**Kick-off: plunger actuator for the ultra-high-pressure pump module**

Laboratories that separate proteins in salt buffers need a chromatography pump that holds steady flow at very high pressure. For its module we need a linear stepper motor actuator that drives a plunger and carries its own pump head. Two work in series in each pump. Volume is 1,500 actuators a year.

**Performance**
- Working pressure 103 MPa; flow up to 2 mL/min.
- At least 50 µL swept per stroke; refill within 1 s.
- Plunger position reported in steps of 5 nL or finer, with a start position it finds by itself.
- Outlet pressure reported to the host.
- Water, methanol, acetonitrile and salt buffers. Buffer must not dry on the plunger. A leak must show outside and stay away from the motor.

**Fit**
- At most 400 mm long, 100 mm wide and 80 mm high above the deck, without loose cables; at most 3.5 kg, for lifting out with one hand.
- The deck has four M4 screws, 40 mm apart lengthwise, alternately 34.5 mm left and right of the centreline. It ends 43.5 mm ahead of the foremost screw. Solvent comes up in front of that edge.
- The host has a two-phase stepper driver (35 V, 2.8 A a phase, 56 W at most) and 5 V for signals.
- Outlet: 10-32 coned port for 1/16 inch tube. Wash liquid: hose of 2 mm bore.

**Service**
Plunger and seals are changed in the field, from the front, with hand tools. The drive stays on the deck. Plungers are brittle, and a crooked refit must not break one.

**Cost**
Aim for a factory cost of 1,100 euros, with no more than 10,000 euros of dedicated tooling. We are a precision machine shop. We have no budget for moulds or dies, and one fitter builds each unit.

---

**Plunger, stroke and thrust**

Everything starts from the plunger's diameter. At 2 mm its area is 3.14 mm², so 103 MPa pushes back with about 325 N, and 18 mm of stroke sweeps 56.5 µL. A 3 mm plunger would need only 7 mm for 50 µL, but each micrometre would then be 7 nL, which is too coarse for a plain encoder. I take 2 mm. While it alone delivers 2 mL/min, it moves at 33.3 / 3.14 = 10.6 mm/s.

The rod is polished sapphire. Taking the whole 48 mm from its rear pivot to the pressure seal as bare sapphire (345 GPa), it buckles at π²EI/L² = 1.15 kN, 3.5 times the load.

**In line, with the thrust kept out of the motor**

A motor beside the plunger, with a belt, would be shorter. But a 57 mm motor next to a housing of similar width makes about 115 mm, too wide for 100 and too high for 80. The 400 mm of length is there to use, so motor, screw, piston and head share one axis.

A ball screw of 10 mm diameter and 2 mm lead needs 325 × 0.002 / (2π × 0.9) = 0.115 N m. A sliding screw of that lead, at about 32% efficiency, needs 0.32 N m and wears. A 5 mm lead would spoil the resolution. The size 23 stepper holds 1.0 N m and suits the host's driver. I count on a third of that, which gives 940 N. At 1,500 rpm the piston moves at 50 mm/s. A 500-line encoder on the rear shaft gives 2,000 counts a turn: 1 µm, or 3.1 nL.

The screw could run directly in the motor's bearings, but 10 µm of their end play would be 31 nL of lost motion. So the screw has its own pair of 8 × 22 × 7 angular-contact bearings, back to back in a bulkhead. An Oldham coupling with 0.3 mm of float on each side of its disc passes on torque only. Pressure pushes the screw rearward, so the bearing retainer carries the thrust: 325 N over four M4 screws, 81 N each. A shim sets the nip on the outer rings.

**One bar for the housing**

Bearings, guide and head must be coaxial. A die-casting tool would take more than the tooling money, so the housing is 57.15 mm square 6061-T6 bar, turned to 62 mm. That leaves four flats for the foot, switch and breather. A square collar stays at the rear, because the motor's screws lie outside the 62 mm round. In steel the housing alone would add about 1.7 kg and break the mass limit.

The piston's 20 mm rod runs in two lined bushes in an aluminium sleeve, held between a shoulder and a circlip. A cam follower in a slot stops rotation; the screw's torque loads it with only 0.115 / 0.023 = 5 N. Hard stops lie 0.5 mm beyond each end of the stroke. At the front stop the plunger's tip is still 1 mm short of the end of the chamber's full bore. With the drive limited to half its holding torque, a stall gives 1,400 N. On the circlip groove's 170 mm² that is about 8 MPa.

A pin in the piston darkens a slotted optical switch at the start of the stroke. That is the home position.

**A plunger that comes off by hand**

A screwed plunger would pass bending and twisting into the sapphire. Instead the rod is bonded into a holder that ends in a 4 mm sphere. The sphere sits in a cone, where it can tilt, and three 2.5 mm balls wedge in behind it under a sprung collar. With 10 N of spring and a 15° cone, the balls seat the sphere with 10 / tan 15° × 1.65 / 2.8 = 22 N, friction aside, so there is no end play on the refill as long as the seals' drag, still to be measured, stays below that. Pushing the collar back 2.5 mm frees it.

Sphere, seat and collar need hardness; the rest of the piston does not. For cost, the piston is free-cutting 303, and only a 7.5 mm nose pressed into it is hardened 420.

When the head is refitted, the retracted plunger's tip reaches the support plate 26.5 mm before the plate seats. Pins of 24 mm, which stand out 19.5 mm, would engage 7 mm too late. The two guide pins are therefore 40 mm long and stand out 35.5 mm, so they enter the housing 9 mm before the tip reaches the plate. A funnel in the plate then leads it into the seals.

**The liquid end**

The head overhangs the deck, so the inlet check valve is reached from below. Solvent enters at the chamber's far end and leaves close to the seal, which sweeps nearly the whole chamber. Behind the pressure seal, wash liquid runs along the plunger to a second seal, to keep buffer from drying there. Pressure on the 4 mm gland pulls the head forward with 103 × 12.6 = 1.3 kN, or 650 N on each M5 head bolt.

Where a 0.8 mm passage breaks into the chamber, the edge sees about four times the pressure, some 410 MPa. Titanium grade 2 resists buffers but yields at about 275 MPa, so head and transducer body are Ti-6Al-4V, at 830 MPa. The wash housing and barbs see no such pressure and are grade 2.

A 1 mm capillary leads to the transducer, where a strain gauge sits on a wall 0.75 mm thick. I expect 0.3 mV/V at full pressure. On 5 V and with a gain of 250, that gives 0.375 V.

A leak at the head joint runs down a drip wire in front of the deck. A leak into the housing leaves by a 4 mm drain ahead of the guide sleeve.

**Making, wiring and building**

The round parts we make are turned from bar, with milling and drilling where needed. Foot, cover and lid are laser-cut; spring, drip wire and capillary are formed from wire and tube. Nothing we make needs a mould or die. Motor, encoder, screw, bearings, bushes, seals and valve are bought.

No cable moves with the piston. The motor takes the host's harness, the encoder a ten-way ribbon, the home board a three-way header and the transducer its own cable.

The bearings go in from the rear. Piston, nut and screw follow from the front as one group, then lock nut, shim and retainer from the rear. The guide sleeve slides over the rod. Coupling and motor close the rear; foot and home switch follow. The head is bolted to its plate and slides on over the latched plunger; valve, transducer and capillary follow. In service, two M5 plate bolts release plate, head and transducer together once the lines are off.

**Check against the brief**

- Pressure: thrust is not shown. With its current capped as below, the motor stalls at 505 N against the working 325 N, but the third I count on in motion would be only 168 N; by that count it fails, and the cap must rise as described below; delivery at 103 MPa is to be tested. Ti-6Al-4V has the static strength, 830 MPa against 410; fatigue is to be tested.
- Flow: speed met. In series, with 1 s of each 56.5 / 33.3 = 1.7 s spent on refill, delivery takes 18 / 0.7 = 26 of 50 mm/s; torque at speed to be tested.
- Swept volume: met, 56.5 µL against 50.
- Refill: 18 / 50 = 0.36 s plus ramps; to be tested.
- Position: met, 3.1 nL a count against 5, with a home switch.
- Pressure signal: provided; accuracy to be tested.
- Solvents and buffers: to be tested. The capillary is 301 stainless and the ferrules are 316, the weak spots in salt. Dry methanol can crack stressed Ti-6Al-4V; if samples at 410 MPa fail in it, head and transducer body need another alloy.
- Drying and leaks: wash, drip wire and drain are provided; to be tested. The drain opens 12 mm behind the deck's edge and still needs a spout over it.
- Size: met, 353 × 88 × 66 mm within 400 × 100 × 80. Mass: met, 2.85 of 3.5 kg.
- Deck: met. Four keyholes drop over the screws and slide 12.5 mm; the housing ends at the deck's edge.
- Host supply: met, 35 V, 2.8 A, 56 W, and 5 V for signals.
- Outlet and wash connections: met, a 10-32 coned port and barbs for 2 mm hose.
- Service: front access is provided. Against a crooked refit, the guide pins engage 9 mm before the plunger's tip reaches the plate; the refit is to be tested.
- Tooling and cost: not costed; quotes, and one fitter's hours per unit at 1,500 a year, are to be added up. Bar and sheet parts, bought drive parts and the small hardened nose serve both aims.

Three more weak spots stay open. There is no brake, so pressure is held only while the motor has current; the buyer must say if that will do. The stops have no buffers; the rotor's blow is to be worked out, and buffers added if the screw can't take it. And a slow stall at full holding torque could reach 2.8 kN, above the screw's 2.4 kN rating, so the host must limit the current near the stops, which the buyer has yet to confirm.

A stall against a blocked line I can't accept: 1,400 N on 3.14 mm² makes 446 MPa, while the cross holes yield at 830 / 4 = 207 MPa even in Ti-6Al-4V, and the head could burst. The module cuts the driver on overpressure, but a blockage ahead of the transducer goes unread. So the host must cap the current at 0.5 A a phase on every forward move. In proportion to current, that leaves 1.0 × 0.5 / 2.8 = 0.179 N m, or 505 N: above the working 325 N, and below the 207 × 3.14 = 650 N at which the holes yield. A stall then makes 161 MPa. That is above the 124 MPa for which pressure seal, valve and ferrules are sold, so whether they hold is open. The chamber needs a burst disc that opens between 103 and 124 MPa; the model has none yet. To deliver at 103 MPa, the turning motor must also keep 325 / 505 = 64% of its holding torque, where I counted on a third. If its torque curve shows less, the cap must rise, but only with that disc in place. Torque follows current only roughly, so before release the cap is to be tested on a blocked line, behind a shield, and in delivery at 103 MPa.

design.py (build123d, millimetres) builds the pieces and their assembly, and ends with product, the parts list, where each made piece names the folder of its shop programs. Its other words: bodies: what moves as one, the first standing still; joins: how the copies of a body hold; joints: a tree, each at 0 in the pose drawn; holds_by: the pair that keeps a setting, or hand, or load; flexible: thin and springy; stops: copies that meet at the end of a range; couples: gears, screws, belts and cables; springs: their two ends; cables: drawn only; order: each copy with the way it comes from, and how far; show: about six seconds of the product at work; along: threaded on before the wire is fixed; edge: stands at a table's edge; part_of: the larger machine; in_place: wound, tied or threaded where it sits; yearly: how many are made in a year; spec: the ratings, loads, sizes and flows of such a product; aside: pushed off its place meanwhile; drives: what moves each axis; tools: tool points with their payload; unit: two parts of one bought reducer or screw. Part 1 of 3:

FILE: design.py
"""Plunger actuator of an ultra-high-pressure chromatography pump.

A stepper turns a ball screw, whose nut drives a guided piston and a 2 mm sapphire plunger into the pump head.
X runs from the motor's face to the head. A round piece is drawn along X from its rear face; its outline is a
list of corners (x, diameter) or (x, diameter, chamfer).
"""

import math

from build123d import *


EDGE = 0.3  # broken edge
LEAD_IN = 0.5  # chamfer where two pieces go together
PLAY, SPIGOT_PLAY = 0.03, 0.05  # off the shaft of a sliding fit, and of a turned spigot over 20
PITCH = {2: 0.4, 2.5: 0.45, 3: 0.5, 4: 0.7, 5: 0.8}  # metric coarse threads
CLEAR = {2: 2.2, 2.5: 2.9, 3: 3.4, 4: 4.5, 5: 5.5}  # their clearance holes
CAP_HEAD = {2: (3.8, 1.5), 2.5: (4.5, 2), 3: (5.5, 2.5), 4: (7, 3), 5: (8.5, 4)}  # head diameter, key

# Motor: NEMA 23 face
SQUARE = 57.15
HALF = SQUARE / 2
MOTOR_L, MOTOR_FLANGE_T, MOTOR_FRONT_L, STATOR_L = 52.3, 5, 12.7, 26.3
MOTOR_REAR_L = MOTOR_L - MOTOR_FRONT_L - STATOR_L
MOTOR_PILOT_D, MOTOR_PILOT_L, MOTOR_PITCH = 38.1, 1.5, 47.14
MOTOR_HOLES = [(y * MOTOR_PITCH / 2, z * MOTOR_PITCH / 2) for y, z in ((1, 1), (-1, 1), (-1, -1), (1, -1))]
SHAFT_D, SHAFT_L, REAR_SHAFT_L = 6.35, 20.6, 13
ROTOR_D, STATOR_YOKE_D, MOTOR_BEARING_D, MOTOR_BEARING_W = 30, 48, 19.05, 6
MOTOR_SCREW, MOTOR_WASHER_T = 4, 0.5
LAMINATION_PACKS = 16
HEADER_L, HEADER_W, HEADER_H, HEADER_PINS, PIN_PITCH = 10, 24, 4, 8, 2.54
HEADER_X = 1.3 + HEADER_L / 2 - MOTOR_L

# Encoder and its ribbon
ENCODER_L, ENCODER_W, ENCODER_TOP = 17.5, 29, 26
ENCODER_SCREWS = [(-10.5, 14), (10.5, 14)]
WHEEL_X, WHEEL_HUB_D, WHEEL_SCREW_AT, WHEEL_SCREW_L = 1 - MOTOR_L - REAR_SHAFT_L, 11, 3.5, 3
ENCODER_PLUG_X, ENCODER_PLUG_L, ENCODER_PLUG_H = -57, 5, 4
CORES, CORE_PITCH, RIBBON_T, LAYER = 10, 1.27, 1, 1.4  # LAYER: from fold to fold
RIBBON_W = (CORES - 1) * CORE_PITCH
SOCKET_W, SOCKET_L, SOCKET_H = 17.3, 6, 10  # 2 x 5 insulation-displacement socket, 2.54 pitch

# Foot
FOOT_T, FOOT_W, FOOT_WAIST = 3, 88, 50  # thickness and waist
TAB_X, TAB_L, TAB_R, TAB_PITCH = 26.5, 39, 9, 80
TABS = [(TAB_X + k * TAB_PITCH / 2, 1 if k % 2 else -1) for k in range(4)]  # rear edge, side
KEYHOLE_Y, KEYHOLE_D, KEYHOLE_AT, KEYHOLE_W, KEYHOLE_L = 34.5, 9.5, 27.5, 5.5, 12.5
FOOT_SCREWS = [(x, y) for x in (48, 172) for y in (-7.5, 7.5)]
SINK_D = 6.8  # for ISO 10642 M3
AXIS_Z = FOOT_T + HALF

# Stroke
STROKE, OVERRUN = 18, 0.5  # working stroke, and what is left to each hard stop
SCREW_D, SCREW_LEAD = 10, 2

# Thrust bearings and coupling
HUB_D, HUB_L, DISC_L, TENON_W, TENON_H = 19, 9.7, 6, 5, 2.5
HUB_SCREW_AT, HUB_SCREW_R, HUB_SEAT = 3.5, 6, 3
DISC_FLOAT, DISC_BORE = 0.3, 7.5  # end gap on each side of the disc; its bore clears both shaft ends
SCREW_END_X = SHAFT_L + DISC_L
DISC_X = SCREW_END_X - DISC_FLOAT - DISC_L
MOTOR_HUB_X = DISC_X - DISC_FLOAT - HUB_L  # set with a gauge from the motor's face, whatever the shaft's length
BEARING_X, BEARING_BORE, BEARING_D, BEARING_W, INNER_RING_D = 47, 8, 22, 7, 12.5
SPACER_X, SPACER_L, SPACER_D = BEARING_X + 2 * BEARING_W, 3, 12
THREAD_X, THREAD_L, DRIVE_END_D = SPACER_X + SPACER_L, 55, 6
JOURNAL_X = SCREW_END_X + HUB_L  # the screw's hub stops on this shoulder
SHIM_BORE, SHIM_T = 16, 0.5  # chosen from 0.3 to 0.8, so that the seated retainer nips the outer rings
RETAINER_D, RETAINER_T, RETAINER_SPIGOT, RING_CLEAR_D, RETAINER_PCD = 37, 4, 1.5, 18, 29.5
BULKHEAD_X, BULKHEAD_END = BEARING_X - SHIM_T - RETAINER_SPIGOT, 63

# Ball nut and piston
PISTON_X, PISTON_D, PISTON_HEAD_L, PISTON_FLAT = 73, 38, 32, 14
NUT_D, NUT_L, NUT_FLANGE_D, NUT_FLANGE_T, NUT_FLATS, NUT_PCD = 18, 23, 35, 5, 22, 27
ROD_D, ROD_END = 20, 90
NOSE_D, NOSE_AT, NOSE_END, NOSE_PRESS = 7.5, 80, 109, 0.03  # a hardened pin, pressed to the floor of its seat; the latch's places count from the piston's rear face
NOSE_SEAT = NOSE_D - PLAY - NOSE_PRESS
SCREW_ROOM_D, SCREW_ROOM_L = 11, 49
FOLLOWER_AT, FOLLOWER_SEAT, ROLLER_D, ROLLER_W, STUD_L = 27.5, 18, 8, 5, 7
DOWEL_D, DOWEL_L, DOWEL_SEAT, FLAG_OUT = 2, 10, 2.03, 4.5  # ISO 2338, bonded in

# Plunger and its latch: the sprung collar's cone wedges three greased balls in behind the sphere, and holds it on its seat without play
SPHERE_D, SPHERE_AT, NECK_D, SHANK_D, HOLDER_D = 4, 101.3, 2.6, 3.9, 5
NECK_END, SHANK_END, HOLDER_L, HOLDER_DEEP = 3.2, 8.2, 17.7, 6  # latched, the shank's shoulder stands 0.5 off the piston's nose
PLUNGER_D, PLUNGER_L = 2, 42
SPHERE_X = PISTON_X + SPHERE_AT
PLUNGER_X = SPHERE_X + HOLDER_L - HOLDER_DEEP
LATCH_D, LATCH_R, LATCH_TIP_R, LATCH_ANGLES = 2.5, 2.8, 1.1, (90, 210, 330)
LATCH_AT = SPHERE_AT + math.sqrt(((SPHERE_D + LATCH_D) / 2) ** 2 - LATCH_R**2)  # where the balls touch the sphere
WEDGE_ANGLE, COLLAR_RESERVE = 15, 0.7  # the spring's 10 N seat the sphere with 22 N; the reserve takes up 0.28 of tolerance and wear
COLLAR_TRAVEL, COLLAR_D, COLLAR_HUB_D, COLLAR_L, COLLAR_SEAT, COLLAR_BORE = 2.5, 16, 10.2, 13.5, 7.5, NOSE_D + 0.02
COLLAR_AT = ROD_END + COLLAR_TRAVEL
CLIP_AT, CLIP_D, CLIP_GROOVE, CLIP_GAP, CLIP_T = COLLAR_AT + COLLAR_L + COLLAR_RESERVE, 12, 6, 5.26, 0.7  # DIN 6799 6
SPRING_D, SPRING_WIRE, SPRING_L, SPRING_FREE = 13, 0.9, COLLAR_TRAVEL + COLLAR_SEAT, 19.5

# Guide sleeve, between a shoulder and a circlip
SLEEVE_X = PISTON_X + PISTON_HEAD_L + STROKE + OVERRUN
SLEEVE_D, SLEEVE_L, BUSH_D, BUSH_L = 42, 38.5, 23, 15
SLEEVE_HANDLE = [(-16, 0), (16, 0)]  # two M4 holes, by which it is held, turned to its screw and pulled
SLEEVE_CLIP_X, SLEEVE_CLIP_GROOVE, SLEEVE_CLIP_SLOT, SLEEVE_CLIP_T = SLEEVE_X + SLEEVE_L, 44.5, 1.85, 1.75  # DIN 472 42 x 1.75; it bears the front stop's load

# Housing
HOUSING_L, ROUND_D, HOUSING_COLLAR_T = 205, 62, 6.35
REAR_BORE, NUT_ROOM_D, PISTON_ROOM_D = MOTOR_PILOT_D + 0.1, 36, 39
PILOT_D, PILOT_L, PILOT_PLAY = 44.45, 3.5, 0.08
BREATHER_X, BREATHER_D, BREATHER_T, BREATHER_WAY = 99, 19, 3, 14
CIRCLIP_DEEP, CIRCLIP_GROOVE, CIRCLIP_SLOT, CIRCLIP_TURN = 1.5, 20, 1.1, 115  # DIN 472 19 x 1
BREATHER_DEEP = CIRCLIP_DEEP + CIRCLIP_SLOT + BREATHER_T + 0.2
TOP_SCREW_X, TOP_SCREW_HOLE, TOP_SCREW_BORE, TOP_SCREW_DEEP = 131, CLEAR[4], 7.5, 4.2
FOLLOWER_X = PISTON_X + FOLLOWER_AT
TRACK_W, TRACK_FROM, TRACK_TO = ROLLER_D + 0.15, FOLLOWER_X - 1.5, FOLLOWER_X + STROKE + 1.5
KEY_HOLE_X, KEY_HOLE_D, DRAIN_X, DRAIN_D = SCREW_END_X + HUB_L - HUB_SCREW_AT, 6, 193, 4
VENT_X, VENT_ANGLE, VENT_D = 188, 151, 4
SERIAL_LABEL_X, SERIAL_LABEL_ANGLE = 96, 126

# Home switch, on the far side
HOME_X = FOLLOWER_X  # the flag darkens the beam from the rear stop to 1 into the stroke
HOME_BOARD_Y, HOME_BOARD_L, HOME_BOARD_W, HOME_BOARD_R, HOME_BOARD_T = 21, 24, 22, 2.5, 1.6
HOME_SCREWS = [(0, -8), (0, 8)]
SWITCH_L, SWITCH_W, SWITCH_H, SWITCH_GAP = 2.6, 5.5, 4.8, 3
HOME_HEADER_AT, HOME_HEADER = 7.5, (4.5, 7.9, 6)  # JST PH, three ways
COVER_L, COVER_W, COVER_T, COVER_DEEP, COVER_PITCH = 40, 23, 1, 3, 32

# Support plate and wash section
PLATE_D, PLATE_T, BOSS_D, BOSS_L = 61, 6, 35, 3.5
PLATE_BOLT_R, PLATE_BOLT_ANGLE = 26, -25
PLATE_X = HOUSING_L - PILOT_L
PLATE_L = PILOT_L + PLATE_T + BOSS_L
HOLDER_ROOM_D, HOLDER_ROOM_L, FUNNEL_ANGLE, THROAT_D = 6, 9, 60, 2.3  # the funnel leads the plunger's tip into the seals
GUIDE_PIN_D, GUIDE_PIN_L, GUIDE_PIN_IN, GUIDE_PIN_R, GUIDE_PIN_ANGLES = 4, 40, 4.5, 26.5, (45, 235)  # they enter the housing before the tip reaches the plate
GUIDE_PIN_SEAT, GUIDE_HOLE_D, GUIDE_HOLE_L = GUIDE_PIN_D - 0.03, 4.2, GUIDE_PIN_L - GUIDE_PIN_IN + 1
WASH_X, WASH_T, WASH_OUT_ANGLE = PLATE_X + PLATE_L, 8, 35
WASH_IN_ANGLE, RISER_D, RISER_R, WASH_IN_END, WASH_DOWEL_AT = -60, 1, 3.6, 3.3, (0, -13)
WASH_ANGLES = (WASH_OUT_ANGLE, WASH_IN_ANGLE)
WASH_PORT_D, WASH_WAY_D, BARB_SEAT_R, BARB_D, BARB_SPIGOT, BARB_L = 6, 1.2, 11.5, 3, 3.5, 5.8
BARB_HOLE_L, BARB_RELIEF_L, BARB_RELIEF_D = BARB_SPIGOT + 0.6, 1, 2.8
GLAND_D, GLAND_ROOM, WASH_BORE = 4, 0.3, 2.4
WASH_SEAL, PRESSURE_SEAL = (9.5, 1.5, 3.3), (6.5, 0.7, 3)  # flange diameter and thickness, length
BACKUP_D, BACKUP_T, BACKUP_GROOVE_D, BACKUP_GALLERY = 8.5, 2.5, 0.8, 0.8
DRIP_WIRE_D, DRIP_TAIL = 0.8, 5

# Pump head
HEAD_X, HEAD_D, HEAD_L = HOUSING_L + PLATE_T + 1, 38.1, 46
RECESS_L = WASH_X + WASH_T - HEAD_X
CHAMBER_D, CHAMBER_END, PASSAGE_D = 2.3, 35.5, 0.8  # the capillary's end seats round the passage
O_RING_BORE, O_RING_CORD, O_GROOVE_W, O_GROOVE_DEEP = 14, 1.5, 2, 1.2
HEAD_BOLTS, HEAD_BOLT_BORE, HEAD_BOLT_SEAT, WASHER_T = [(-13.3, 0), (13.3, 0)], 9.5, 25, 1
OUTLET_AT, OUTLET_FACE = 15, HEAD_D / 2
INLET_AT, INLET_FLOOR = CHAMBER_END - 0.5, 4
GASKET_D, GASKET_BORE, GASKET_T, GASKET_PROUD = 4, 1.2, 0.7, 0.2  # shut in the valve's nose; 6.5 N m press it with twice the working pressure
VALVE_THREAD, VALVE_PITCH, VALVE_THREAD_L, VALVE_LIFT = 12.7, 1.27, 13, 0.5  # 1/2-20 UNF
VALVE_NOSE, VALVE_NUT_AT, VALVE_L = 4.5, 15.5, 25.5  # the plain nose reaches past the tap's lead
VALVE_DRILL, VALVE_BALL_D, VALVE_BALL_AT = 11.5, 2, 4.5
MARK_AT, MARK_ANGLE, MARK_D, MARK_DEEP = 38, 158, 1.5, 1

# 10-32 UNF coned port for 1/16 inch tube ends
PORT_THREAD, PORT_PITCH, PORT_THREAD_L, PORT_DRILL, PORT_DRILL_L = 4.83, 0.794, 6, 4.05, 7.2
PORT_CONE, PORT_PILOT, PORT_L, PORT_MOUTH, TUBE_END_D = 40, 1.65, 12, 5.6, 1.59
FITTING_AF, FITTING_HEX, FITTING_L, FITTING_IN = 6.35, 4, 9.5, 5.5
FITTING_NOSE, FERRULE_D, FERRULE_SHORT = 1.2, 3.9, 0.5  # the plain nose reaches past the tap's lead; the ferrule stays off the port's floor

# Pressure transducer
LID_X, LID_T = HEAD_X + HEAD_L, 1.5
TRANSDUCER_X, TRANSDUCER_DISC, TRANSDUCER_L, BLOCK_W = LID_X + LID_T, 11, 23.5, 20
TRANSDUCER_SCREWS, DOWEL_AT, ACCESS_D = [(-13.2, 8), (13.2, -8)], (0, 16), 6.5  # a T27 driver passes the access holes
DOWEL_IN = 5
CELL_AT, CELL_FACE, CELL_SPOT_D, BLOCK_EDGE = 17, 15, 11, 1
GAUGE_WALL, GAUGE_WELL_D, GAUGE_SIZE, GAUGE_T = 0.75, 5, 3, 0.3
GAUGE_AT = CELL_AT - PASSAGE_D / 2 - GAUGE_WALL
POCKET_W, POCKET_H, POCKET_R, POCKET_DEEP, RELIEF_H, RELIEF_DEEP = 18, 26, 3.5, 8.5, 12, 9.5
AMP_W, AMP_H, AMP_T, AMP_HOLE, AMP_SCREWS = 17, 25, 1, 2.5, [(-5, 9.5), (5, -9.5)]
AMP_CABLE_AT, AMP_GAUGE_AT = 6.5, 4  # rows of wire holes, to the far and the near side
BOOT_AT, BOOT_ANGLE, BOOT_SPIGOT_D, BOOT_D, BOOT_L, CABLE_D, CABLE_END = 5.5, 49, 5, 10, 20, 3, 10
PLUG_AT, PLUG_TURN, PLUG_W, PLUG_H, PLUG_T = (151.5, 62.7), 171, 11.5, 9, 12

# Capillary from head to transducer
CAPILLARY_D, CAPILLARY_WALL, CAPILLARY_R = 1, 0.35, 5
CAPILLARY_TOPS, KNEE, KNEE_R = (34, 31), (251, -16, 32), 8
TAG_D, TAG_L, TAG_AT = 2.7, 11, 4.5


def polar(radius, angle):
    return radius * math.cos(math.radians(angle)), radius * math.sin(math.radians(angle))


def point_length(d, angle=118):
    """The length of a drill's point."""
    return d / 2 / math.tan(math.radians(angle / 2))


PLATE_BOLTS = [polar(PLATE_BOLT_R, PLATE_BOLT_ANGLE + a) for a in (0, 180)]
GUIDE_PINS = [polar(GUIDE_PIN_R, a) for a in GUIDE_PIN_ANGLES]
RETAINER_SCREWS = [polar(RETAINER_PCD / 2, a) for a in (0, 90, 180, 270)]
NUT_SCREWS = [polar(NUT_PCD / 2, a) for a in (60, 120, 240, 300)]

# Depth of the thread in blind holes
MOTOR_TAP, RETAINER_TAP, PLATE_TAP, FOOT_TAP, NUT_TAP, STUD_TAP, TRANSDUCER_TAP, AMP_TAP, HANDLE_TAP = 8.5, 9.5, 11.5, 6, 8.5, 8.2, 6.5, 3.7, 8


def drilled_for(d, thread):
    """How deep the tap drill goes under a thread of that depth."""
    return thread + 2 * PITCH[d]


def chamfered(outside, inside):
    """Outer and inner outline as (x, diameter), with their chamfers cut."""
    ring = [*outside, *reversed(inside)]
    flat = [Vector(corner[0], corner[1] / 2) for corner in ring]
    cut = []
    for k, corner in enumerate(ring):
        here, neighbours = flat[k], (flat[k - 1], flat[(k + 1) % len(ring)])
        points = [here + (other - here).normalized() * corner[2] for other in neighbours] if len(corner) == 3 else [here]
        cut.append([(p.X, 2 * p.Y) for p in points])
    return sum(cut[: len(outside)], []), sum(cut[len(outside) :], [])[::-1]


def half_section(outside, inside=None):
    """The sketch that a round piece is revolved from."""
    outer, inner = chamfered(outside, inside or [(outside[0][0], 0), (outside[-1][0], 0)])
    with BuildSketch() as sketch:
        Polygon(*[(x, d / 2) for x, d in inner + outer[::-1]], align=None)
    return sketch.sketch


def station(x, way=1):
    """The plane across the axis at x, facing forward or back; points on it are (y, z) if it faces forward."""
    return Plane((x, 0, 0), (0, 1, 0), (way, 0, 0))


def facing(x, way, spots):
    """Planes at the (y, z) spots of a face at x that looks forward (1) or back (-1)."""
    return [Plane((x, y, z), (0, 1, 0), (way, 0, 0)) for y, z in spots]


def radial(x, angle, radius):
    """The plane that looks outward at that radius; angles count from the far side (+y) over the top."""
    return Plane((x, *polar(radius, angle)), (1, 0, 0), (0, *polar(1, angle)))


def bore(*corners):
    """A round hollow from (depth, diameter) corners, hanging under z = 0."""
    with BuildPart() as hollow:
        with BuildSketch(Plane.XZ):
            ends = [(0, -corners[-1][0])] if corners[-1][1] else []
            Polygon((0, 0), *[(d / 2, -depth) for depth, d in corners], *ends, align=None)
        revolve(axis=Axis.Z)
    return hollow.part


def drill_hole(d, depth):
    return bore((0, d), (depth, d), (depth + point_length(d), 0))


def tapped_hole(d, thread):
    core, depth = d - PITCH[d], drilled_for(d, thread)
    return bore((0, d), (thread, d), (thread, core), (depth, core), (depth + point_length(core), 0))


PORT_CONE_END = PORT_DRILL_L + point_length(PORT_DRILL - PORT_PILOT, PORT_CONE)


def coned_port():
    mouth = [(0, PORT_MOUTH), (point_length(PORT_MOUTH - PORT_THREAD, 90), PORT_THREAD)]
    return bore(*mouth, (PORT_THREAD_L, PORT_THREAD), (PORT_THREAD_L, PORT_DRILL), (PORT_DRILL_L, PORT_DRILL), (PORT_CONE_END, PORT_PILOT), (PORT_L, PORT_PILOT))


# ---------------------------------------------------------------- housing and foot

HOUSING_OUTSIDE = [(0, 1.5 * SQUARE), (HOUSING_COLLAR_T, 1.5 * SQUARE), (HOUSING_COLLAR_T, ROUND_D), (HOUSING_L, ROUND_D, EDGE)]
HOUSING_INSIDE = [
    (0, REAR_BORE, LEAD_IN), (BULKHEAD_X, REAR_BORE),  # motor pilot and coupling room
    (BULKHEAD_X, BEARING_D, LEAD_IN), (SPACER_X, BEARING_D),  # bearing seat
    (SPACER_X, RING_CLEAR_D), (BULKHEAD_END, RING_CLEAR_D),
    (BULKHEAD_END, NUT_ROOM_D), (PISTON_X - OVERRUN, NUT_ROOM_D),
    (PISTON_X - OVERRUN, PISTON_ROOM_D), (SLEEVE_X, PISTON_ROOM_D),  # from the rear stop to the sleeve's shoulder
    (SLEEVE_X, SLEEVE_D), (PLATE_X - 0.5, SLEEVE_D, LEAD_IN),
    (PLATE_X - 0.5, PILOT_D), (HOUSING_L, PILOT_D, EDGE),  # pilot of the support plate
]
HOME_POCKET = (HOME_BOARD_L + 1, HOME_BOARD_W + 1, HOME_BOARD_R)  # length, width, corner
HOME_WINDOW = (20, 9, 2.5)  # for the switch and the clipped leads
COVER_POCKET = (COVER_L + 0.6, COVER_W + 0.6, 3.3)
COVER_SCREWS = [(-COVER_PITCH / 2, 0), (COVER_PITCH / 2, 0)]


def far_side(y):
    """A plane on the far side, centred on the home switch; its y points down."""
    return radial(HOME_X, 0, y)


def make_housing():
    with BuildPart() as housing:
        revolve(half_section(HOUSING_OUTSIDE, HOUSING_INSIDE), Axis.X)
        with BuildSketch(station(0)):  # the square bar leaves four flats and the motor collar
            Rectangle(SQUARE, SQUARE)
        extrude(amount=HOUSING_L, mode=Mode.INTERSECT)
        with Locations(*facing(0, -1, MOTOR_HOLES)):
            Hole(MOTOR_SCREW / 2, MOTOR_TAP)
        with Locations(*facing(BULKHEAD_X, -1, RETAINER_SCREWS)):
            add(tapped_hole(4, RETAINER_TAP), mode=Mode.SUBTRACT)
        with Locations(*facing(HOUSING_L, 1, PLATE_BOLTS)):
            add(tapped_hole(5, PLATE_TAP), mode=Mode.SUBTRACT)
        with Locations(*facing(HOUSING_L, 1, GUIDE_PINS)):
            add(drill_hole(GUIDE_HOLE_D, GUIDE_HOLE_L), mode=Mode.SUBTRACT)
            CounterSinkHole(GUIDE_HOLE_D / 2, GUIDE_HOLE_D / 2 + LEAD_IN, 1, counter_sink_angle=90)
        with BuildSketch(station(SLEEVE_CLIP_X)):
            Circle(SLEEVE_CLIP_GROOVE / 2)
        extrude(amount=SLEEVE_CLIP_SLOT, mode=Mode.SUBTRACT)
        # top: breather seat with its circlip groove, and the guide sleeve's screw
        with Locations(radial(BREATHER_X, 90, HALF)):
            Hole(BREATHER_D / 2, BREATHER_DEEP)
            Hole(BREATHER_WAY / 2, HALF)
        with BuildSketch(radial(BREATHER_X, 90, HALF - CIRCLIP_DEEP)):
            Circle(CIRCLIP_GROOVE / 2)
        extrude(amount=-CIRCLIP_SLOT, mode=Mode.SUBTRACT)
        with Locations(radial(TOP_SCREW_X, 90, HALF)):
            Hole(TOP_SCREW_BORE / 2, TOP_SCREW_DEEP)
            Hole(TOP_SCREW_HOLE / 2, HALF)
        with Locations(radial(VENT_X, VENT_ANGLE, ROUND_D / 2)):  # vent of the room behind the plate
            Hole(VENT_D / 2, ROUND_D / 2)
        # underside: follower track, key hole for the coupling, leak drain, foot screws
        with BuildSketch(Plane.XY.offset(-HALF)):
            SlotCenterPoint(((TRACK_FROM + TRACK_TO) / 2, 0), (TRACK_TO, 0), TRACK_W)
            with Locations((KEY_HOLE_X, HUB_SCREW_R)):
                Circle(KEY_HOLE_D / 2)
            with Locations((DRAIN_X, 0)):
                Circle(DRAIN_D / 2)
        extrude(amount=HALF, mode=Mode.SUBTRACT)
        with Locations(*[Plane((x, y, -HALF), z_dir=(0, 0, -1)) for x, y in FOOT_SCREWS]):
            add(tapped_hole(3, FOOT_TAP), mode=Mode.SUBTRACT)
        # far side: pockets for the home board and its cover
        for size, depth in ((COVER_POCKET, COVER_DEEP), (HOME_POCKET, HALF - HOME_BOARD_Y), (HOME_WINDOW, HALF)):
            with BuildSketch(far_side(HALF)):
                RectangleRounded(*size)
            extrude(amount=-depth, mode=Mode.SUBTRACT)
        for spots, d in ((HOME_SCREWS, 2), (COVER_SCREWS, 3)):
            with Locations(far_side(HALF)), Locations(*spots):
                Hole(d / 2, HALF)
    return housing.part


def foot_sketch():
    with BuildSketch() as sketch:
        with Locations((TAB_X, 0)):
            Rectangle(TABS[-1][0] + TAB_L - TAB_X, FOOT_WAIST, align=(Align.MIN, Align.CENTER))
        with Locations(*[(x, side * FOOT_W / 4) for x, side in TABS]):
            Rectangle(TAB_L, FOOT_W / 2, align=(Align.MIN, Align.CENTER))
        fillet([v for v in sketch.vertices() if abs(abs(v.Y) - FOOT_WAIST / 2) < 0.01], 3)
        fillet([v for v in sketch.vertices() if abs(abs(v.Y) - FOOT_W / 2) < 0.01], TAB_R)
        with Locations(*[(x + KEYHOLE_AT, side * KEYHOLE_Y) for x, side in TABS]):  # keyholes for M4 or number 8 screws
            Circle(KEYHOLE_D / 2, mode=Mode.SUBTRACT)
            SlotCenterPoint((-KEYHOLE_L / 2, 0), (0, 0), KEYHOLE_W, mode=Mode.SUBTRACT)
    return sketch.sketch


def make_foot():
    with BuildPart() as foot:
        extrude(foot_sketch(), FOOT_T)
        with Locations(*[Plane((x, y, 0), z_dir=(0, 0, -1)) for x, y in FOOT_SCREWS]):
            CounterSinkHole(CLEAR[3] / 2, SINK_D / 2, counter_sink_angle=90)
    return foot.part


def cover_sketch():
    with BuildSketch() as sketch:
        RectangleRounded(COVER_L, COVER_W, 3)
        with Locations(*COVER_SCREWS):
            Circle(CLEAR[3] / 2, mode=Mode.SUBTRACT)
        with Locations((HOME_HEADER_AT, 0)):
            RectangleRounded(HOME_HEADER[0] + 1.5, HOME_HEADER[1] + 1.5, 0.6, mode=Mode.SUBTRACT)
    return sketch.sketch


def make_sensor_cover():
    with BuildPart() as cover:
        extrude(cover_sketch(), COVER_T)
    return cover.part


def make_home_board():
    with BuildPart() as board:
        with BuildSketch():
            RectangleRounded(HOME_BOARD_L, HOME_BOARD_W, HOME_BOARD_R)
            with Locations(*HOME_SCREWS):
                Circle(CLEAR[2] / 2, mode=Mode.SUBTRACT)
        extrude(amount=HOME_BOARD_T)
    return board.part


def make_home_switch():  # slotted optical switch, hanging under the board
    with BuildPart() as switch:
        Box(SWITCH_L, SWITCH_W, SWITCH_H, align=(Align.CENTER, Align.CENTER, Align.MAX))
        with Locations((0, 0, -1.5)):
            Box(SWITCH_L, SWITCH_GAP, SWITCH_H, align=(Align.CENTER, Align.CENTER, Align.MAX), mode=Mode.SUBTRACT)
    return switch.part


def make_home_header():
    length, width, height = HOME_HEADER
    with BuildPart() as header:
        Box(length, width, height, align=(Align.CENTER, Align.CENTER, Align.MIN))
        with BuildSketch(Plane.XY.offset(height)):
            Rectangle(length - 1, width - 1)
            with Locations((-length / 2, 0)):  # keyway
                Rectangle(2, 3)
            with Locations((-0.55, 0)), GridLocations(0, 2, 1, 3):
                Rectangle(0.5, 0.5, mode=Mode.SUBTRACT)
        extrude(amount=-4.2, mode=Mode.SUBTRACT)
    return header.part


def make_breather():
    with BuildPart() as disc:
        Cylinder(BREATHER_D / 2 - 0.05, BREATHER_T, align=(Align.CENTER, Align.CENTER, Align.MIN))
    return disc.part


def bore_circlip(groove, thickness, lug, width, hole, gap):
    """DIN 472, sprung into its groove."""
    outer = groove / 2
    reach, across = outer - lug + hole, gap / 2 + hole
    turn = math.asin(across / reach)
    with BuildPart() as ring:
        with BuildSketch() as flat:
            Circle(outer + width)
            with Locations((0, -0.2 * width)):
                Circle(outer - 0.8 * width, mode=Mode.SUBTRACT)
            with Locations(Rot(0, 0, math.degrees(turn))), Locations((-gap / 4, -outer)):
                Rectangle(2 * hole + gap / 2, 2 * lug)
            mirror(about=Plane.YZ)
            Circle(outer, mode=Mode.INTERSECT)
            Rectangle(gap, 2 * outer, align=(Align.CENTER, Align.MAX), mode=Mode.SUBTRACT)
            fillet(flat.vertices(), 0.2 * width)
            with Locations(*[(side * across, -reach * math.cos(turn)) for side in (-1, 1)]):
                Circle(hole / 2, mode=Mode.SUBTRACT)
        extrude(amount=thickness)
    return ring.part


def make_breather_circlip():
    return bore_circlip(CIRCLIP_GROOVE, 1, lug=4.1, width=2.2, hole=2, gap=5)


def make_sleeve_circlip():
    return bore_circlip(SLEEVE_CLIP_GROOVE, SLEEVE_CLIP_T, lug=5.9, width=4.1, hole=2.5, gap=7.1)


def make_serial_label():
    with BuildPart() as label:
        revolve(half_section([(-10, ROUND_D + 0.3), (10, ROUND_D + 0.3)], [(-10, ROUND_D), (10, ROUND_D)]), Axis.X)
        with BuildSketch(radial(0, SERIAL_LABEL_ANGLE, 0)):
            RectangleRounded(19, 6.5, 1)
        extrude(amount=ROUND_D, mode=Mode.INTERSECT)
    return label.part


# ---------------------------------------------------------------- motor and encoder, drawn from the motor's face


def octagon(x, across=SQUARE):
    with BuildSketch(station(x)) as sketch:
        RegularPolygon(across / 2, 8, major_radius=False, rotation=22.5)
        fillet(sketch.vertices(), 2)
    return sketch.sketch


def make_motor_front_cap():
    with BuildPart() as cap:
        extrude(octagon(0), -MOTOR_FRONT_L)
        with BuildSketch(station(0)):
            RectangleRounded(SQUARE, SQUARE, 1)
            with Locations(*MOTOR_HOLES):
                Circle(5.2 / 2, mode=Mode.SUBTRACT)
        extrude(amount=-MOTOR_FLANGE_T)
        revolve(half_section([(0, MOTOR_PILOT_D), (MOTOR_PILOT_L, MOTOR_PILOT_D, EDGE)]), Axis.X)
        with Locations(station(-MOTOR_FRONT_L, -1)):  # room for the windings, and the bearing seat
            add(bore((0, STATOR_YOKE_D), (5, STATOR_YOKE_D), (5, MOTOR_BEARING_D), (5 + MOTOR_BEARING_W, MOTOR_BEARING_D), (5 + MOTOR_BEARING_W, 12), (20, 12)), mode=Mode.SUBTRACT)
    return cap.part


def make_motor_stator():
    with BuildPart() as stator:
        ridges = 2 * LAMINATION_PACKS  # the bare edges of the laminations
        loft([octagon(-MOTOR_FRONT_L - k * STATOR_L / ridges, SQUARE if k % 2 else SQUARE - 0.25) for k in range(ridges + 1)], ruled=True)
        with BuildSketch(station(-MOTOR_FRONT_L)):  # eight poles
            Circle(STATOR_YOKE_D / 2)
            with PolarLocations(0, 4, angular_range=180):
                Rectangle(SQUARE, 7, mode=Mode.SUBTRACT)
            Circle(ROTOR_D / 2 + 0.15)
        extrude(amount=-STATOR_L, mode=Mode.SUBTRACT)
    return stator.part


def make_motor_winding():  # a coil on each pole
    with BuildPart() as coils:
        for k in range(8):
            with BuildSketch(radial(-MOTOR_FRONT_L - STATOR_L / 2, 45 * k, ROTOR_D / 2 + 1.5)):
                RectangleRounded(STATOR_L + 6, 14, 3)
                Rectangle(STATOR_L, 7, mode=Mode.SUBTRACT)
            extrude(amount=6)
    return coils.part


def make_motor_rear_cap():
    front = MOTOR_REAR_L - MOTOR_L
    with BuildPart() as cap:
        extrude(octagon(front), -MOTOR_REAR_L)
        with BuildSketch(radial(HEADER_X, 90, HALF)):  # shroud of the eight-pin header
            RectangleRounded(HEADER_L, HEADER_W, 0.8)
        extrude(amount=HEADER_H)
        with BuildSketch(radial(HEADER_X - 0.5, 90, HALF + HEADER_H)):
            Rectangle(HEADER_L - 3.5, HEADER_W - 2.4)
            with Locations((HEADER_L / 2 - 1.5, 0)):  # keyway
                Rectangle(2, HEADER_W / 2)
        extrude(amount=-HEADER_H - 2, mode=Mode.SUBTRACT)
        with Locations(station(front)):
            add(bore((0, STATOR_YOKE_D), (4, STATOR_YOKE_D), (4, MOTOR_BEARING_D), (4 + MOTOR_BEARING_W, MOTOR_BEARING_D), (4 + MOTOR_BEARING_W, 12), (20, 12)), mode=Mode.SUBTRACT)
        with Locations(*facing(-MOTOR_L, -1, ENCODER_SCREWS)):
            add(tapped_hole(2.5, 6), mode=Mode.SUBTRACT)
    return cap.part


def make_motor_header():  # the pin strip in the shroud
    with BuildPart() as strip:
        Box(1, HEADER_PINS * PIN_PITCH, 0.5, align=(Align.CENTER, Align.CENTER, Align.MIN))
        with GridLocations(0, PIN_PITCH, 1, HEADER_PINS):
            Box(0.8, 0.8, HEADER_H + 1.5, align=(Align.CENTER, Align.CENTER, Align.MIN))
    return strip.part


def make_motor_rotor():
    front, rear = -MOTOR_FRONT_L, -MOTOR_FRONT_L - STATOR_L
    middle = (front + rear) / 2
    with BuildPart() as rotor:
        revolve(half_section([
            (-MOTOR_L - REAR_SHAFT_L, SHAFT_D, EDGE), (rear - 4, SHAFT_D), (rear - 4, 9), (rear, 9),
            (rear, ROTOR_D), (middle - 1.5, ROTOR_D), (middle - 1.5, 26), (middle + 1.5, 26),  # two toothed packs on an axial magnet
            (middle + 1.5, ROTOR_D), (front, ROTOR_D), (front, 9), (front + 5, 9), (front + 5, SHAFT_D), (SHAFT_L, SHAFT_D, EDGE),
        ]), Axis.X)
    return rotor.part


def make_motor_bearing():
    with BuildPart() as bearing:
        revolve(half_section([(0, MOTOR_BEARING_D, EDGE), (MOTOR_BEARING_W, MOTOR_BEARING_D, EDGE)], [(0, SHAFT_D + 0.04, EDGE), (MOTOR_BEARING_W, SHAFT_D + 0.04, EDGE)]), Axis.X)
    return bearing.part


def make_motor_label():
    with BuildPart() as label:
        with BuildSketch():
            RectangleRounded(21, 18, 1.5)
        extrude(amount=0.15)
    return label.part


def ribbon_section():
    """Ten cores, from the centre of the first."""
    across = [(k - 1) * CORE_PITCH / 2 for k in range(2 * CORES + 1)]
    ribs = [(x, RIBBON_T / 2 - (0 if k % 2 else 0.1)) for k, x in enumerate(across)]
    with BuildSketch() as section:
        Polygon(*[(x, -y) for x, y in ribs], *reversed(ribs), align=None)
    return section.sketch


def make_encoder_case():
    rear = -MOTOR_L - ENCODER_L
    with BuildPart() as case:
        with BuildSketch(station(-MOTOR_L)) as face:
            Circle(ENCODER_W / 2)
            Rectangle(ENCODER_W, ENCODER_TOP, align=(Align.CENTER, Align.MIN))
            fillet(face.vertices().group_by(Axis.Y)[-1], 1.5)
        extrude(amount=-ENCODER_L)
        fillet(case.faces().sort_by(Axis.X)[0].edges(), 1)
        with Locations(radial(ENCODER_PLUG_X, 90, ENCODER_TOP)):  # the ribbon's clamp
            Box(ENCODER_PLUG_L, SOCKET_W, ENCODER_PLUG_H, align=(Align.CENTER, Align.CENTER, Align.MIN))
        with BuildSketch(*facing(ENCODER_PLUG_X + 1.5, -1, [(-RIBBON_W / 2, ENCODER_TOP + ENCODER_PLUG_H / 2)])):
            add(ribbon_section())
        extrude(amount=ENCODER_PLUG_L, mode=Mode.SUBTRACT)
        with Locations(station(-MOTOR_L)):  # room for hub and code wheel
            add(bore((0, 9), (2, 9), (2, 25), (ENCODER_L - 2, 25)), mode=Mode.SUBTRACT)
        with Locations(radial(WHEEL_X + WHEEL_SCREW_AT, 270, ENCODER_W / 2)):  # key hole for the wheel's set screw
            Hole(3.5 / 2, 4)
        with Locations(*facing(rear, -1, ENCODER_SCREWS)):
            CounterBoreHole(CLEAR[2.5] / 2, 2.5, 2.5)
    return case.part


def make_encoder_wheel():
    hub, hole = WHEEL_HUB_D, SHAFT_D + 0.02
    with BuildPart() as wheel:
        revolve(half_section([(0, hub), (7, hub), (7, 24.4), (7.6, 24.4), (7.6, hub), (9.8, hub)], [(0, hole), (9.8, hole, EDGE)]), Axis.X)
        with Locations(radial(WHEEL_SCREW_AT, 270, hub / 2)):
            Hole(3 / 2, hub / 2)
    return wheel.part


def make_wheel_screw():  # ISO 4026 M3 x 3
    with BuildPart() as screw:
        add(bore((0, 2.4), (EDGE, 3), (WHEEL_SCREW_L - 0.5, 3), (WHEEL_SCREW_L, 2)))
        with BuildSketch():
            RegularPolygon(0.75, 6, major_radius=False)
        extrude(amount=-1.2, mode=Mode.SUBTRACT)
    return screw.part


BUNDLE = Pos(0, 32, 66) * Rot(0, 0, 29) * Rot(0, 8, 0) * Rot(-26, 0, 0)  # first core of the top layer, at the tie
RIBBON_SOCKET = Pos(-54, 88, 42) * Rot(0, 0, 195) * Rot(-80, 0, 0)


def ribbon_way():
    """Planes along the ribbon's first core: x points across its width, z along it."""
    def layer(along, down, way):
        plane = Plane(BUNDLE)
        return plane.from_local_coords((along, 0, -down * LAYER)), plane.x_dir * way, plane.y_dir

    socket, top = Plane(RIBBON_SOCKET), AXIS_Z + ENCODER_TOP + ENCODER_PLUG_H / 2
    stations = [  # point, heading, across
        ((ENCODER_PLUG_X + 1.5, -RIBBON_W / 2, top), (-1, 0, 0), (0, 1, 0)),
        ((ENCODER_PLUG_X - ENCODER_PLUG_L / 2, -RIBBON_W / 2, top), (-1, 0, 0), (0, 1, 0)),
        ((-64, -4, 66), (0.1, 0.3, 1), (-0.12, 1, -0.2)),
        ((-46, 4, 76), (0.88, 0.47, 0.05), (-0.45, 0.9, 0)),
        ((-18, 21, 71), (0.85, 0.5, -0.25), (-0.5, 0.85, -0.25)),
        layer(-3, 0, 1), layer(24, 0, 1),
        layer(24, 1, -1), layer(-39, 1, -1),
        layer(-39, 2, 1), layer(3, 2, 1),
        ((17, 38, 55), (1, 0.15, -0.35), (-0.45, -0.1, -0.9)),
        ((26, 42, 50), (0, 1, -0.5), (-0.5, -0.4, -0.8)),
        ((12, 52, 47), (-0.8, 0.6, 0), (-0.35, -0.5, -0.8)),
        ((-2, 62, 47), (-0.85, 0.5, 0), (-0.35, -0.6, -0.7)),
        ((-24, 72, 48), (-0.9, 0.4, 0), (-0.1, -0.25, -1)),
        ((-42, 80, 48), (-0.8, 0.6, 0), (0, 0, -1)),
        *[(socket.from_local_coords((x, -RIBBON_W / 2, 0)), socket.x_dir, socket.y_dir) for x in (0, SOCKET_L)],
    ]
    stations = [[Vector(v) for v in row] for row in stations]
    planes = []
    for (a, head_a, across_a), (b, head_b, across_b) in zip(stations, stations[1:]):
        head_a, head_b = head_a.normalized(), head_b.normalized()
        bend = head_a.get_angle(head_b)
        reach = (b - a).length / 3 / math.cos(math.radians(bend / 4)) ** 2
        span = Edge.make_bezier(a, a + head_a * reach, b - head_b * reach, b)
        count = 1 if bend < 1 else 7
        for k in range(bool(planes), count + 1):
            t = k / count
            way, across = span % t, across_a * (1 - t) + across_b * t
            planes.append(Plane(span @ t, across - way * across.dot(way), way))
    return planes


def make_ribbon():  # drawn in place
    section = ribbon_section()
    with BuildPart() as ribbon:
        loft([plane * section for plane in ribbon_way()], ruled=True)
    return ribbon.part


def make_ribbon_socket():  # the ribbon enters along X at the origin
    with BuildPart() as socket:
        with Locations((0, 0, 2.5)):
            Box(SOCKET_L, SOCKET_W, SOCKET_H, align=(Align.MIN, Align.CENTER, Align.MAX))
        chamfer(socket.edges().filter_by(Axis.X).group_by(Axis.Z)[-1], 0.6)
        with BuildSketch(Plane((0, RIBBON_W / 2, 0), (0, -1, 0), (1, 0, 0))):
            add(ribbon_section())
        extrude(amount=SOCKET_L, mode=Mode.SUBTRACT)
        with Locations((SOCKET_L, 0, -4.5)):  # polarising key
            Box(1.6, 3.8, 6)
        with Locations((SOCKET_L / 2, 0, 2.5 - SOCKET_H)), GridLocations(PIN_PITCH, PIN_PITCH, 2, CORES // 2):
            Box(1, 1, 10, mode=Mode.SUBTRACT)
        with Locations((SOCKET_L / 2, 0, 2.5)), GridLocations(0, 7, 1, 2):  # windows of the strain relief
            Box(2.5, 4.5, 1.6, mode=Mode.SUBTRACT)
        with Locations((SOCKET_L / 2, 0, -1)), GridLocations(0, SOCKET_W, 1, 2):  # its latches
            Box(2.5, 1.2, 5, mode=Mode.SUBTRACT)
    return socket.part


def make_cable_tie():  # round the three layers of the folded ribbon
    width, height = CORES * CORE_PITCH, 2 * LAYER + RIBBON_T
    with BuildPart() as tie:
        with BuildSketch(station(0)):
            RectangleRounded(width + 2, height + 2, 1.5)
            Rectangle(width, height, mode=Mode.SUBTRACT)
        extrude(amount=1.25, both=True)
        with BuildSketch(station(0)), Locations((-width / 2 - 1.8, 1)):  # ratchet head
            RectangleRounded(3.6, 5, 0.8)
        extrude(amount=2.3, both=True)
    return tie.part


# ---------------------------------------------------------------- drive train


def coupling_hub(shaft):
    """An Oldham hub with a clamp slit, its tenon toward +X."""
    with BuildPart() as hub:
        with BuildSketch(station(0)):
            Circle(HUB_D / 2)
        extrude(amount=HUB_L)
        with BuildSketch(station(HUB_L)):
            Circle(HUB_D / 2)
            Rectangle(*((TENON_W, HUB_D) if shaft == SHAFT_D else (HUB_D, TENON_W)), mode=Mode.INTERSECT)
        extrude(amount=TENON_H)
        chamfer(hub.edges().group_by(Axis.X)[-1].filter_by(GeomType.LINE), LEAD_IN)
        with Locations(station(0, -1)):
            CounterSinkHole(shaft / 2, shaft / 2 + EDGE, HUB_L + TENON_H, counter_sink_angle=90)
        Box(2 * HUB_SCREW_AT, HUB_D, 0.8, align=(Align.MIN, Align.MIN, Align.CENTER), mode=Mode.SUBTRACT)
        with Locations((2 * HUB_SCREW_AT, 0, 0)):
            Box(0.6, HUB_D, HUB_D, align=(Align.MIN, Align.MIN, Align.CENTER), mode=Mode.SUBTRACT)
        with Locations((HUB_SCREW_AT, HUB_SCREW_R, HUB_D / 2)):
            Hole(2.5, HUB_D / 2 - HUB_SEAT)
            Hole(CLEAR[2.5] / 2, HUB_D / 2)
            Hole(2.5 / 2, HUB_D)
    return hub.part


def make_motor_hub():
    return coupling_hub(SHAFT_D)


def make_screw_hub():
    return coupling_hub(DRIVE_END_D)


def make_coupling_disc():
    with BuildPart() as disc:
        with BuildSketch(station(0)):
            Circle(HUB_D / 2)
            Circle(DISC_BORE / 2, mode=Mode.SUBTRACT)
        extrude(amount=DISC_L)
        Box(2 * TENON_H + 0.2, TENON_W, HUB_D, mode=Mode.SUBTRACT)
        with Locations((DISC_L, 0, 0)):
            Box(2 * TENON_H + 0.2, HUB_D, TENON_W, mode=Mode.SUBTRACT)
    return disc.part


def make_ball_screw():
    """From its shoulder: the ball thread ahead; the journal, M8 x 1 and the drive end behind."""
    journal, end = JOURNAL_X - THREAD_X, SCREW_END_X - THREAD_X
    with BuildPart() as screw:
        revolve(half_section([(end, DRIVE_END_D, EDGE), (journal, DRIVE_END_D), (journal, BEARING_BORE, EDGE), (0, BEARING_BORE), (0, SCREW_D), (THREAD_L, SCREW_D, LEAD_IN)]), Axis.X)
        with BuildSketch(station(end)):  # a key holds the screw while the lock nut is tightened
            RegularPolygon(1.5, 6, major_radius=False)
        extrude(amount=3, mode=Mode.SUBTRACT)
    return screw.part


def make_ball_nut():
    with BuildPart() as nut:
        revolve(half_section([(-NUT_FLANGE_T, NUT_FLANGE_D), (0, NUT_FLANGE_D), (0, NUT_D), (NUT_L, NUT_D, 0.8)], [(-NUT_FLANGE_T, SCREW_D), (NUT_L, SCREW_D)]), Axis.X)
        Box(2 * NUT_L, NUT_FLATS, 2 * NUT_FLANGE_D, mode=Mode.INTERSECT)
        with Locations(*facing(0, 1, NUT_SCREWS)):
            Hole(CLEAR[4] / 2, NUT_FLANGE_T)
    return nut.part


def make_thrust_inner_ring():
    with BuildPart() as ring:
        revolve(half_section([(0, INNER_RING_D), (BEARING_W, INNER_RING_D)], [(0, BEARING_BORE, EDGE), (BEARING_W, BEARING_BORE, EDGE)]), Axis.X)
    return ring.part


def make_thrust_outer_ring():  # with its balls, cage and shields
    shield = [(0, RING_CLEAR_D), (EDGE, RING_CLEAR_D), (EDGE, INNER_RING_D + 0.1)]
    with BuildPart() as ring:
        revolve(half_section([(0, BEARING_D, EDGE), (BEARING_W, BEARING_D, EDGE)], shield + [(BEARING_W - x, d) for x, d in reversed(shield)]), Axis.X)
    return ring.part


def make_lock_nut():  # ISO 10511 M8 x 1
    with BuildPart() as nut:
        with BuildSketch():
            RegularPolygon(13 / 2, 6, major_radius=False)
        extrude(amount=9.2)
        with Locations((0, 0, 9.2)):
            add(bore((0, 10.4), (1, 12.2), (2.4, 12.2), (2.4, 13), (3.2, 15.2), (8.4, 15.2), (9.2, 13)), mode=Mode.INTERSECT)
            Hole(BEARING_BORE / 2)
    return nut.part


def make_bearing_shim():  # DIN 988 16 x 22
    with BuildPart() as shim:
        with BuildSketch():
            Circle(BEARING_D / 2 - 0.05)
            Circle(SHIM_BORE / 2, mode=Mode.SUBTRACT)
        extrude(amount=SHIM_T)
    return shim.part


SPACER_OUTSIDE = [(0, SPACER_D, EDGE), (SPACER_L, SPACER_D, EDGE)]
SPACER_INSIDE = [(0, BEARING_BORE + 0.05, 0.2), (SPACER_L, BEARING_BORE + 0.05, 0.2)]


def make_bearing_spacer():
    with BuildPart() as spacer:
        revolve(half_section(SPACER_OUTSIDE, SPACER_INSIDE), Axis.X)
    return spacer.part


RETAINER_L = RETAINER_T + RETAINER_SPIGOT
RETAINER_OUTSIDE = [(0, RETAINER_D, EDGE), (RETAINER_T, RETAINER_D, EDGE), (RETAINER_T, BEARING_D - SPIGOT_PLAY), (RETAINER_L, BEARING_D - SPIGOT_PLAY, EDGE)]
RETAINER_INSIDE = [(0, RING_CLEAR_D), (RETAINER_L, RING_CLEAR_D, EDGE)]


def make_bearing_retainer():
    with BuildPart() as retainer:
        revolve(half_section(RETAINER_OUTSIDE, RETAINER_INSIDE), Axis.X)
        with Locations(*facing(0, -1, RETAINER_SCREWS)):
            Hole(CLEAR[4] / 2)
    return retainer.part


SLEEVE_OUTSIDE = [(0, SLEEVE_D - SPIGOT_PLAY, LEAD_IN), (SLEEVE_L, SLEEVE_D - SPIGOT_PLAY, LEAD_IN)]
SLEEVE_INSIDE = [(0, BUSH_D, LEAD_IN), (SLEEVE_L, BUSH_D, LEAD_IN)]


def make_guide_sleeve():
    with BuildPart() as sleeve:
        revolve(half_section(SLEEVE_OUTSIDE, SLEEVE_INSIDE), Axis.X)
        with Locations(radial(TOP_SCREW_X - SLEEVE_X, 90, SLEEVE_D / 2)):
            Hole(4 / 2, SLEEVE_D / 2)
        with Locations(*facing(SLEEVE_L, 1, SLEEVE_HANDLE)):
            add(tapped_hole(4, HANDLE_TAP), mode=Mode.SUBTRACT)
    return sleeve.part


def make_guide_bush():  # along Z
    with BuildPart() as bush:
        Cylinder(BUSH_D / 2, BUSH_L, align=(Align.CENTER, Align.CENTER, Align.MIN))
        chamfer(bush.edges().filter_by(GeomType.CIRCLE), 1, math.tan(math.radians(20)), reference=bush.faces().filter_by(GeomType.CYLINDER)[0])
        Cylinder(ROD_D / 2, 3 * BUSH_L, mode=Mode.SUBTRACT)
        chamfer(bush.edges().filter_by(GeomType.CIRCLE).filter_by(lambda e: abs(e.radius - ROD_D / 2) < 0.01), EDGE)
        with Locations((0, -BUSH_D / 2, 0)):
            Box(0.1 + 0.008 * BUSH_D, BUSH_D, 3 * BUSH_L, mode=Mode.SUBTRACT)  # the joint
    return bush.part


PISTON_OUTSIDE = [
    (0, PISTON_D, EDGE), (PISTON_HEAD_L, PISTON_D, EDGE),
    (PISTON_HEAD_L, ROD_D - PLAY), (ROD_END, ROD_D - PLAY, 1),  # rod, in the bushes
]
PISTON_REAR_BORE = [(0, NUT_D + 0.02, LEAD_IN), (NUT_L + 0.5, NUT_D + 0.02), (NUT_L + 0.5, SCREW_ROOM_D), (SCREW_ROOM_L, SCREW_ROOM_D)]
PISTON_INSIDE = [*PISTON_REAR_BORE, (SCREW_ROOM_L + point_length(SCREW_ROOM_D), 0), (NOSE_AT, 0), (NOSE_AT, NOSE_SEAT), (ROD_END, NOSE_SEAT, LEAD_IN)]
ROD_RELIEF_L, ROD_RELIEF_D = 2, ROD_D - 0.5

def make_piston():
    with BuildPart() as piston:
        revolve(half_section(PISTON_OUTSIDE, PISTON_INSIDE), Axis.X)
        with BuildSketch(station(PISTON_HEAD_L)):  # grinding relief
            Circle(ROD_D)
            Circle(ROD_RELIEF_D / 2, mode=Mode.SUBTRACT)
        extrude(amount=ROD_RELIEF_L, mode=Mode.SUBTRACT)
        with Locations(radial(0, 0, PISTON_FLAT), radial(0, 270, FOLLOWER_SEAT)):  # flats for the home switch and the follower
            Box(PISTON_HEAD_L, PISTON_D, PISTON_D, align=(Align.MIN, Align.CENTER, Align.MIN), mode=Mode.SUBTRACT)
        with Locations(*facing(0, -1, NUT_SCREWS)):
            add(tapped_hole(4, NUT_TAP), mode=Mode.SUBTRACT)
        with Locations(radial(FOLLOWER_AT, 270, FOLLOWER_SEAT)):
            add(tapped_hole(4, STUD_TAP), mode=Mode.SUBTRACT)
        with Locations(radial(FOLLOWER_AT, 0, PISTON_FLAT)):
            add(drill_hole(DOWEL_SEAT, DOWEL_L - FLAG_OUT + 1), mode=Mode.SUBTRACT)
    return piston.part


SOCKET_BORE = SPHERE_D + 0.1
SEAT_TIP = SPHERE_AT - SPHERE_D / 2 / math.sin(math.radians(59))  # the sphere seats in the socket's cone
NOSE_OUTSIDE = [(NOSE_AT, NOSE_D - PLAY, LEAD_IN), (NOSE_END, NOSE_D - PLAY, EDGE)]
NOSE_INSIDE = [(NOSE_AT, 0), (SEAT_TIP, 0), (SEAT_TIP + point_length(SOCKET_BORE), SOCKET_BORE), (NOSE_END, SOCKET_BORE, EDGE)]
CLIP_SLOT = CLIP_T + 0.05
LATCH_HOLE = LATCH_D + 0.1
LATCH_HOLE_AT = LATCH_AT - (LATCH_HOLE - LATCH_D) / 2  # each ball bears on the front of its hole
LATCH_DEEP = NOSE_D / 2 - LATCH_TIP_R - point_length(LATCH_HOLE)


def make_piston_nose():  # from the piston's rear face
    with BuildPart() as nose:
        revolve(half_section(NOSE_OUTSIDE, NOSE_INSIDE), Axis.X)
        with BuildSketch(station(CLIP_AT)):  # groove of the E-clip
            Circle(NOSE_D)
            Circle(CLIP_GROOVE / 2, mode=Mode.SUBTRACT)
        extrude(amount=CLIP_SLOT, mode=Mode.SUBTRACT)
        with Locations(*[radial(LATCH_HOLE_AT, a, NOSE_D / 2) for a in LATCH_ANGLES]):  # the drill's cone leaves a lip that keeps each ball in
            add(drill_hole(LATCH_HOLE, LATCH_DEEP), mode=Mode.SUBTRACT)
    return nose.part


def make_follower_stud():  # miniature cam follower, M4; its stud points to -Z
    with BuildPart() as stud:
        add(bore((0, 4), (STUD_L, 4)))
        with Locations((0, 0, ROLLER_W + 4)):
            add(bore((0, 6.5), (1.4, 6.5), (1.4, 5), (ROLLER_W + 1.6, 5), (ROLLER_W + 1.6, 6.5), (ROLLER_W + 4, 6.5)))
        with BuildSketch(Plane.XY.offset(ROLLER_W + 4)):
            RegularPolygon(1.25, 6, major_radius=False)
        extrude(amount=-2.5, mode=Mode.SUBTRACT)
    return stud.part


def make_follower_roller():
    with BuildPart() as roller:
        with BuildSketch(Plane.XY.offset(2.5)):
            Circle(ROLLER_D / 2)
            Circle(5.04 / 2, mode=Mode.SUBTRACT)
        extrude(amount=ROLLER_W)
    return roller.part


WEDGE = math.radians(WEDGE_ANGLE)
COLLAR_LAND = LATCH_AT - COLLAR_AT - LATCH_D / 2 / math.sin(WEDGE) + (COLLAR_BORE / 2 - LATCH_R) / math.tan(WEDGE)  # from here the cone opens, touching the balls
COLLAR_MOUTH = COLLAR_BORE + 2 * (COLLAR_L - COLLAR_LAND) * math.tan(WEDGE)
COLLAR_OUTSIDE = [(0, COLLAR_HUB_D, EDGE), (COLLAR_SEAT, COLLAR_HUB_D), (COLLAR_SEAT, COLLAR_D, EDGE), (COLLAR_L, COLLAR_D, LEAD_IN)]  # the spring lies round the hub
COLLAR_INSIDE = [(0, COLLAR_BORE, EDGE), (COLLAR_LAND, COLLAR_BORE), (COLLAR_L, COLLAR_MOUTH)]  # pushed back, the cone's wide end frees the balls


def make_release_collar():
    with BuildPart() as collar:
        revolve(half_section(COLLAR_OUTSIDE, COLLAR_INSIDE), Axis.X)
        root = collar.edges().filter_by(GeomType.CIRCLE).filter_by_position(Axis.X, COLLAR_SEAT, COLLAR_SEAT).sort_by(SortBy.RADIUS)[0]
        fillet(root, 0.5)  # no sharp corner to crack in the quench
    return collar.part


def make_collar_spring():
    with BuildPart() as spring:
        with BuildSketch():
            Circle(SPRING_D / 2)
            Circle(SPRING_D / 2 - SPRING_WIRE, mode=Mode.SUBTRACT)
        extrude(amount=SPRING_L)
    return spring.part


def make_collar_clip():  # open toward +X; it keeps the collar on while there is no plunger
    with BuildPart() as clip:
        with BuildSketch():
            Circle(CLIP_D / 2)
            Circle(CLIP_GROOVE / 2, mode=Mode.SUBTRACT)
            Rectangle(CLIP_D, CLIP_GAP, align=(Align.MIN, Align.CENTER), mode=Mode.SUBTRACT)
        extrude(amount=CLIP_T)
    return clip.part


NECK_FROM = math.sqrt(SPHERE_D**2 - NECK_D**2) / 2
HOLDER_BORE = PLUNGER_D + 0.05
HOLDER_OUTSIDE = [(NECK_FROM, NECK_D), (NECK_END, NECK_D), (NECK_END + 0.5, SHANK_D), (SHANK_END, SHANK_D), (SHANK_END, HOLDER_D), (HOLDER_L, HOLDER_D, EDGE)]


def make_plunger_holder():  # from the sphere's centre
    with BuildPart() as holder:
        Sphere(SPHERE_D / 2, rotation=(0, 90, 0))
        revolve(half_section(HOLDER_OUTSIDE), Axis.X)
        with Locations(station(HOLDER_L)):
            Hole(HOLDER_BORE / 2, HOLDER_DEEP)
    return holder.part


def make_plunger():
    with BuildPart() as rod:
        revolve(half_section([(0, PLUNGER_D), (PLUNGER_L, PLUNGER_D, EDGE)]), Axis.X)
    return rod.part


# ---------------------------------------------------------------- pump head group

PLATE_OUTSIDE = [
    (0, PILOT_D - PILOT_PLAY, LEAD_IN), (PILOT_L, PILOT_D - PILOT_PLAY),
    (PILOT_L, PLATE_D, EDGE), (PILOT_L + PLATE_T, PLATE_D, EDGE),
    (PILOT_L + PLATE_T, BOSS_D - SPIGOT_PLAY), (PLATE_L, BOSS_D - SPIGOT_PLAY, EDGE),
]
THROAT_AT = HOLDER_ROOM_L + point_length(HOLDER_ROOM_D - THROAT_D, FUNNEL_ANGLE)
PLATE_INSIDE = [(0, HOLDER_ROOM_D, LEAD_IN), (HOLDER_ROOM_L, HOLDER_ROOM_D), (THROAT_AT, THROAT_D), (PLATE_L, THROAT_D)]
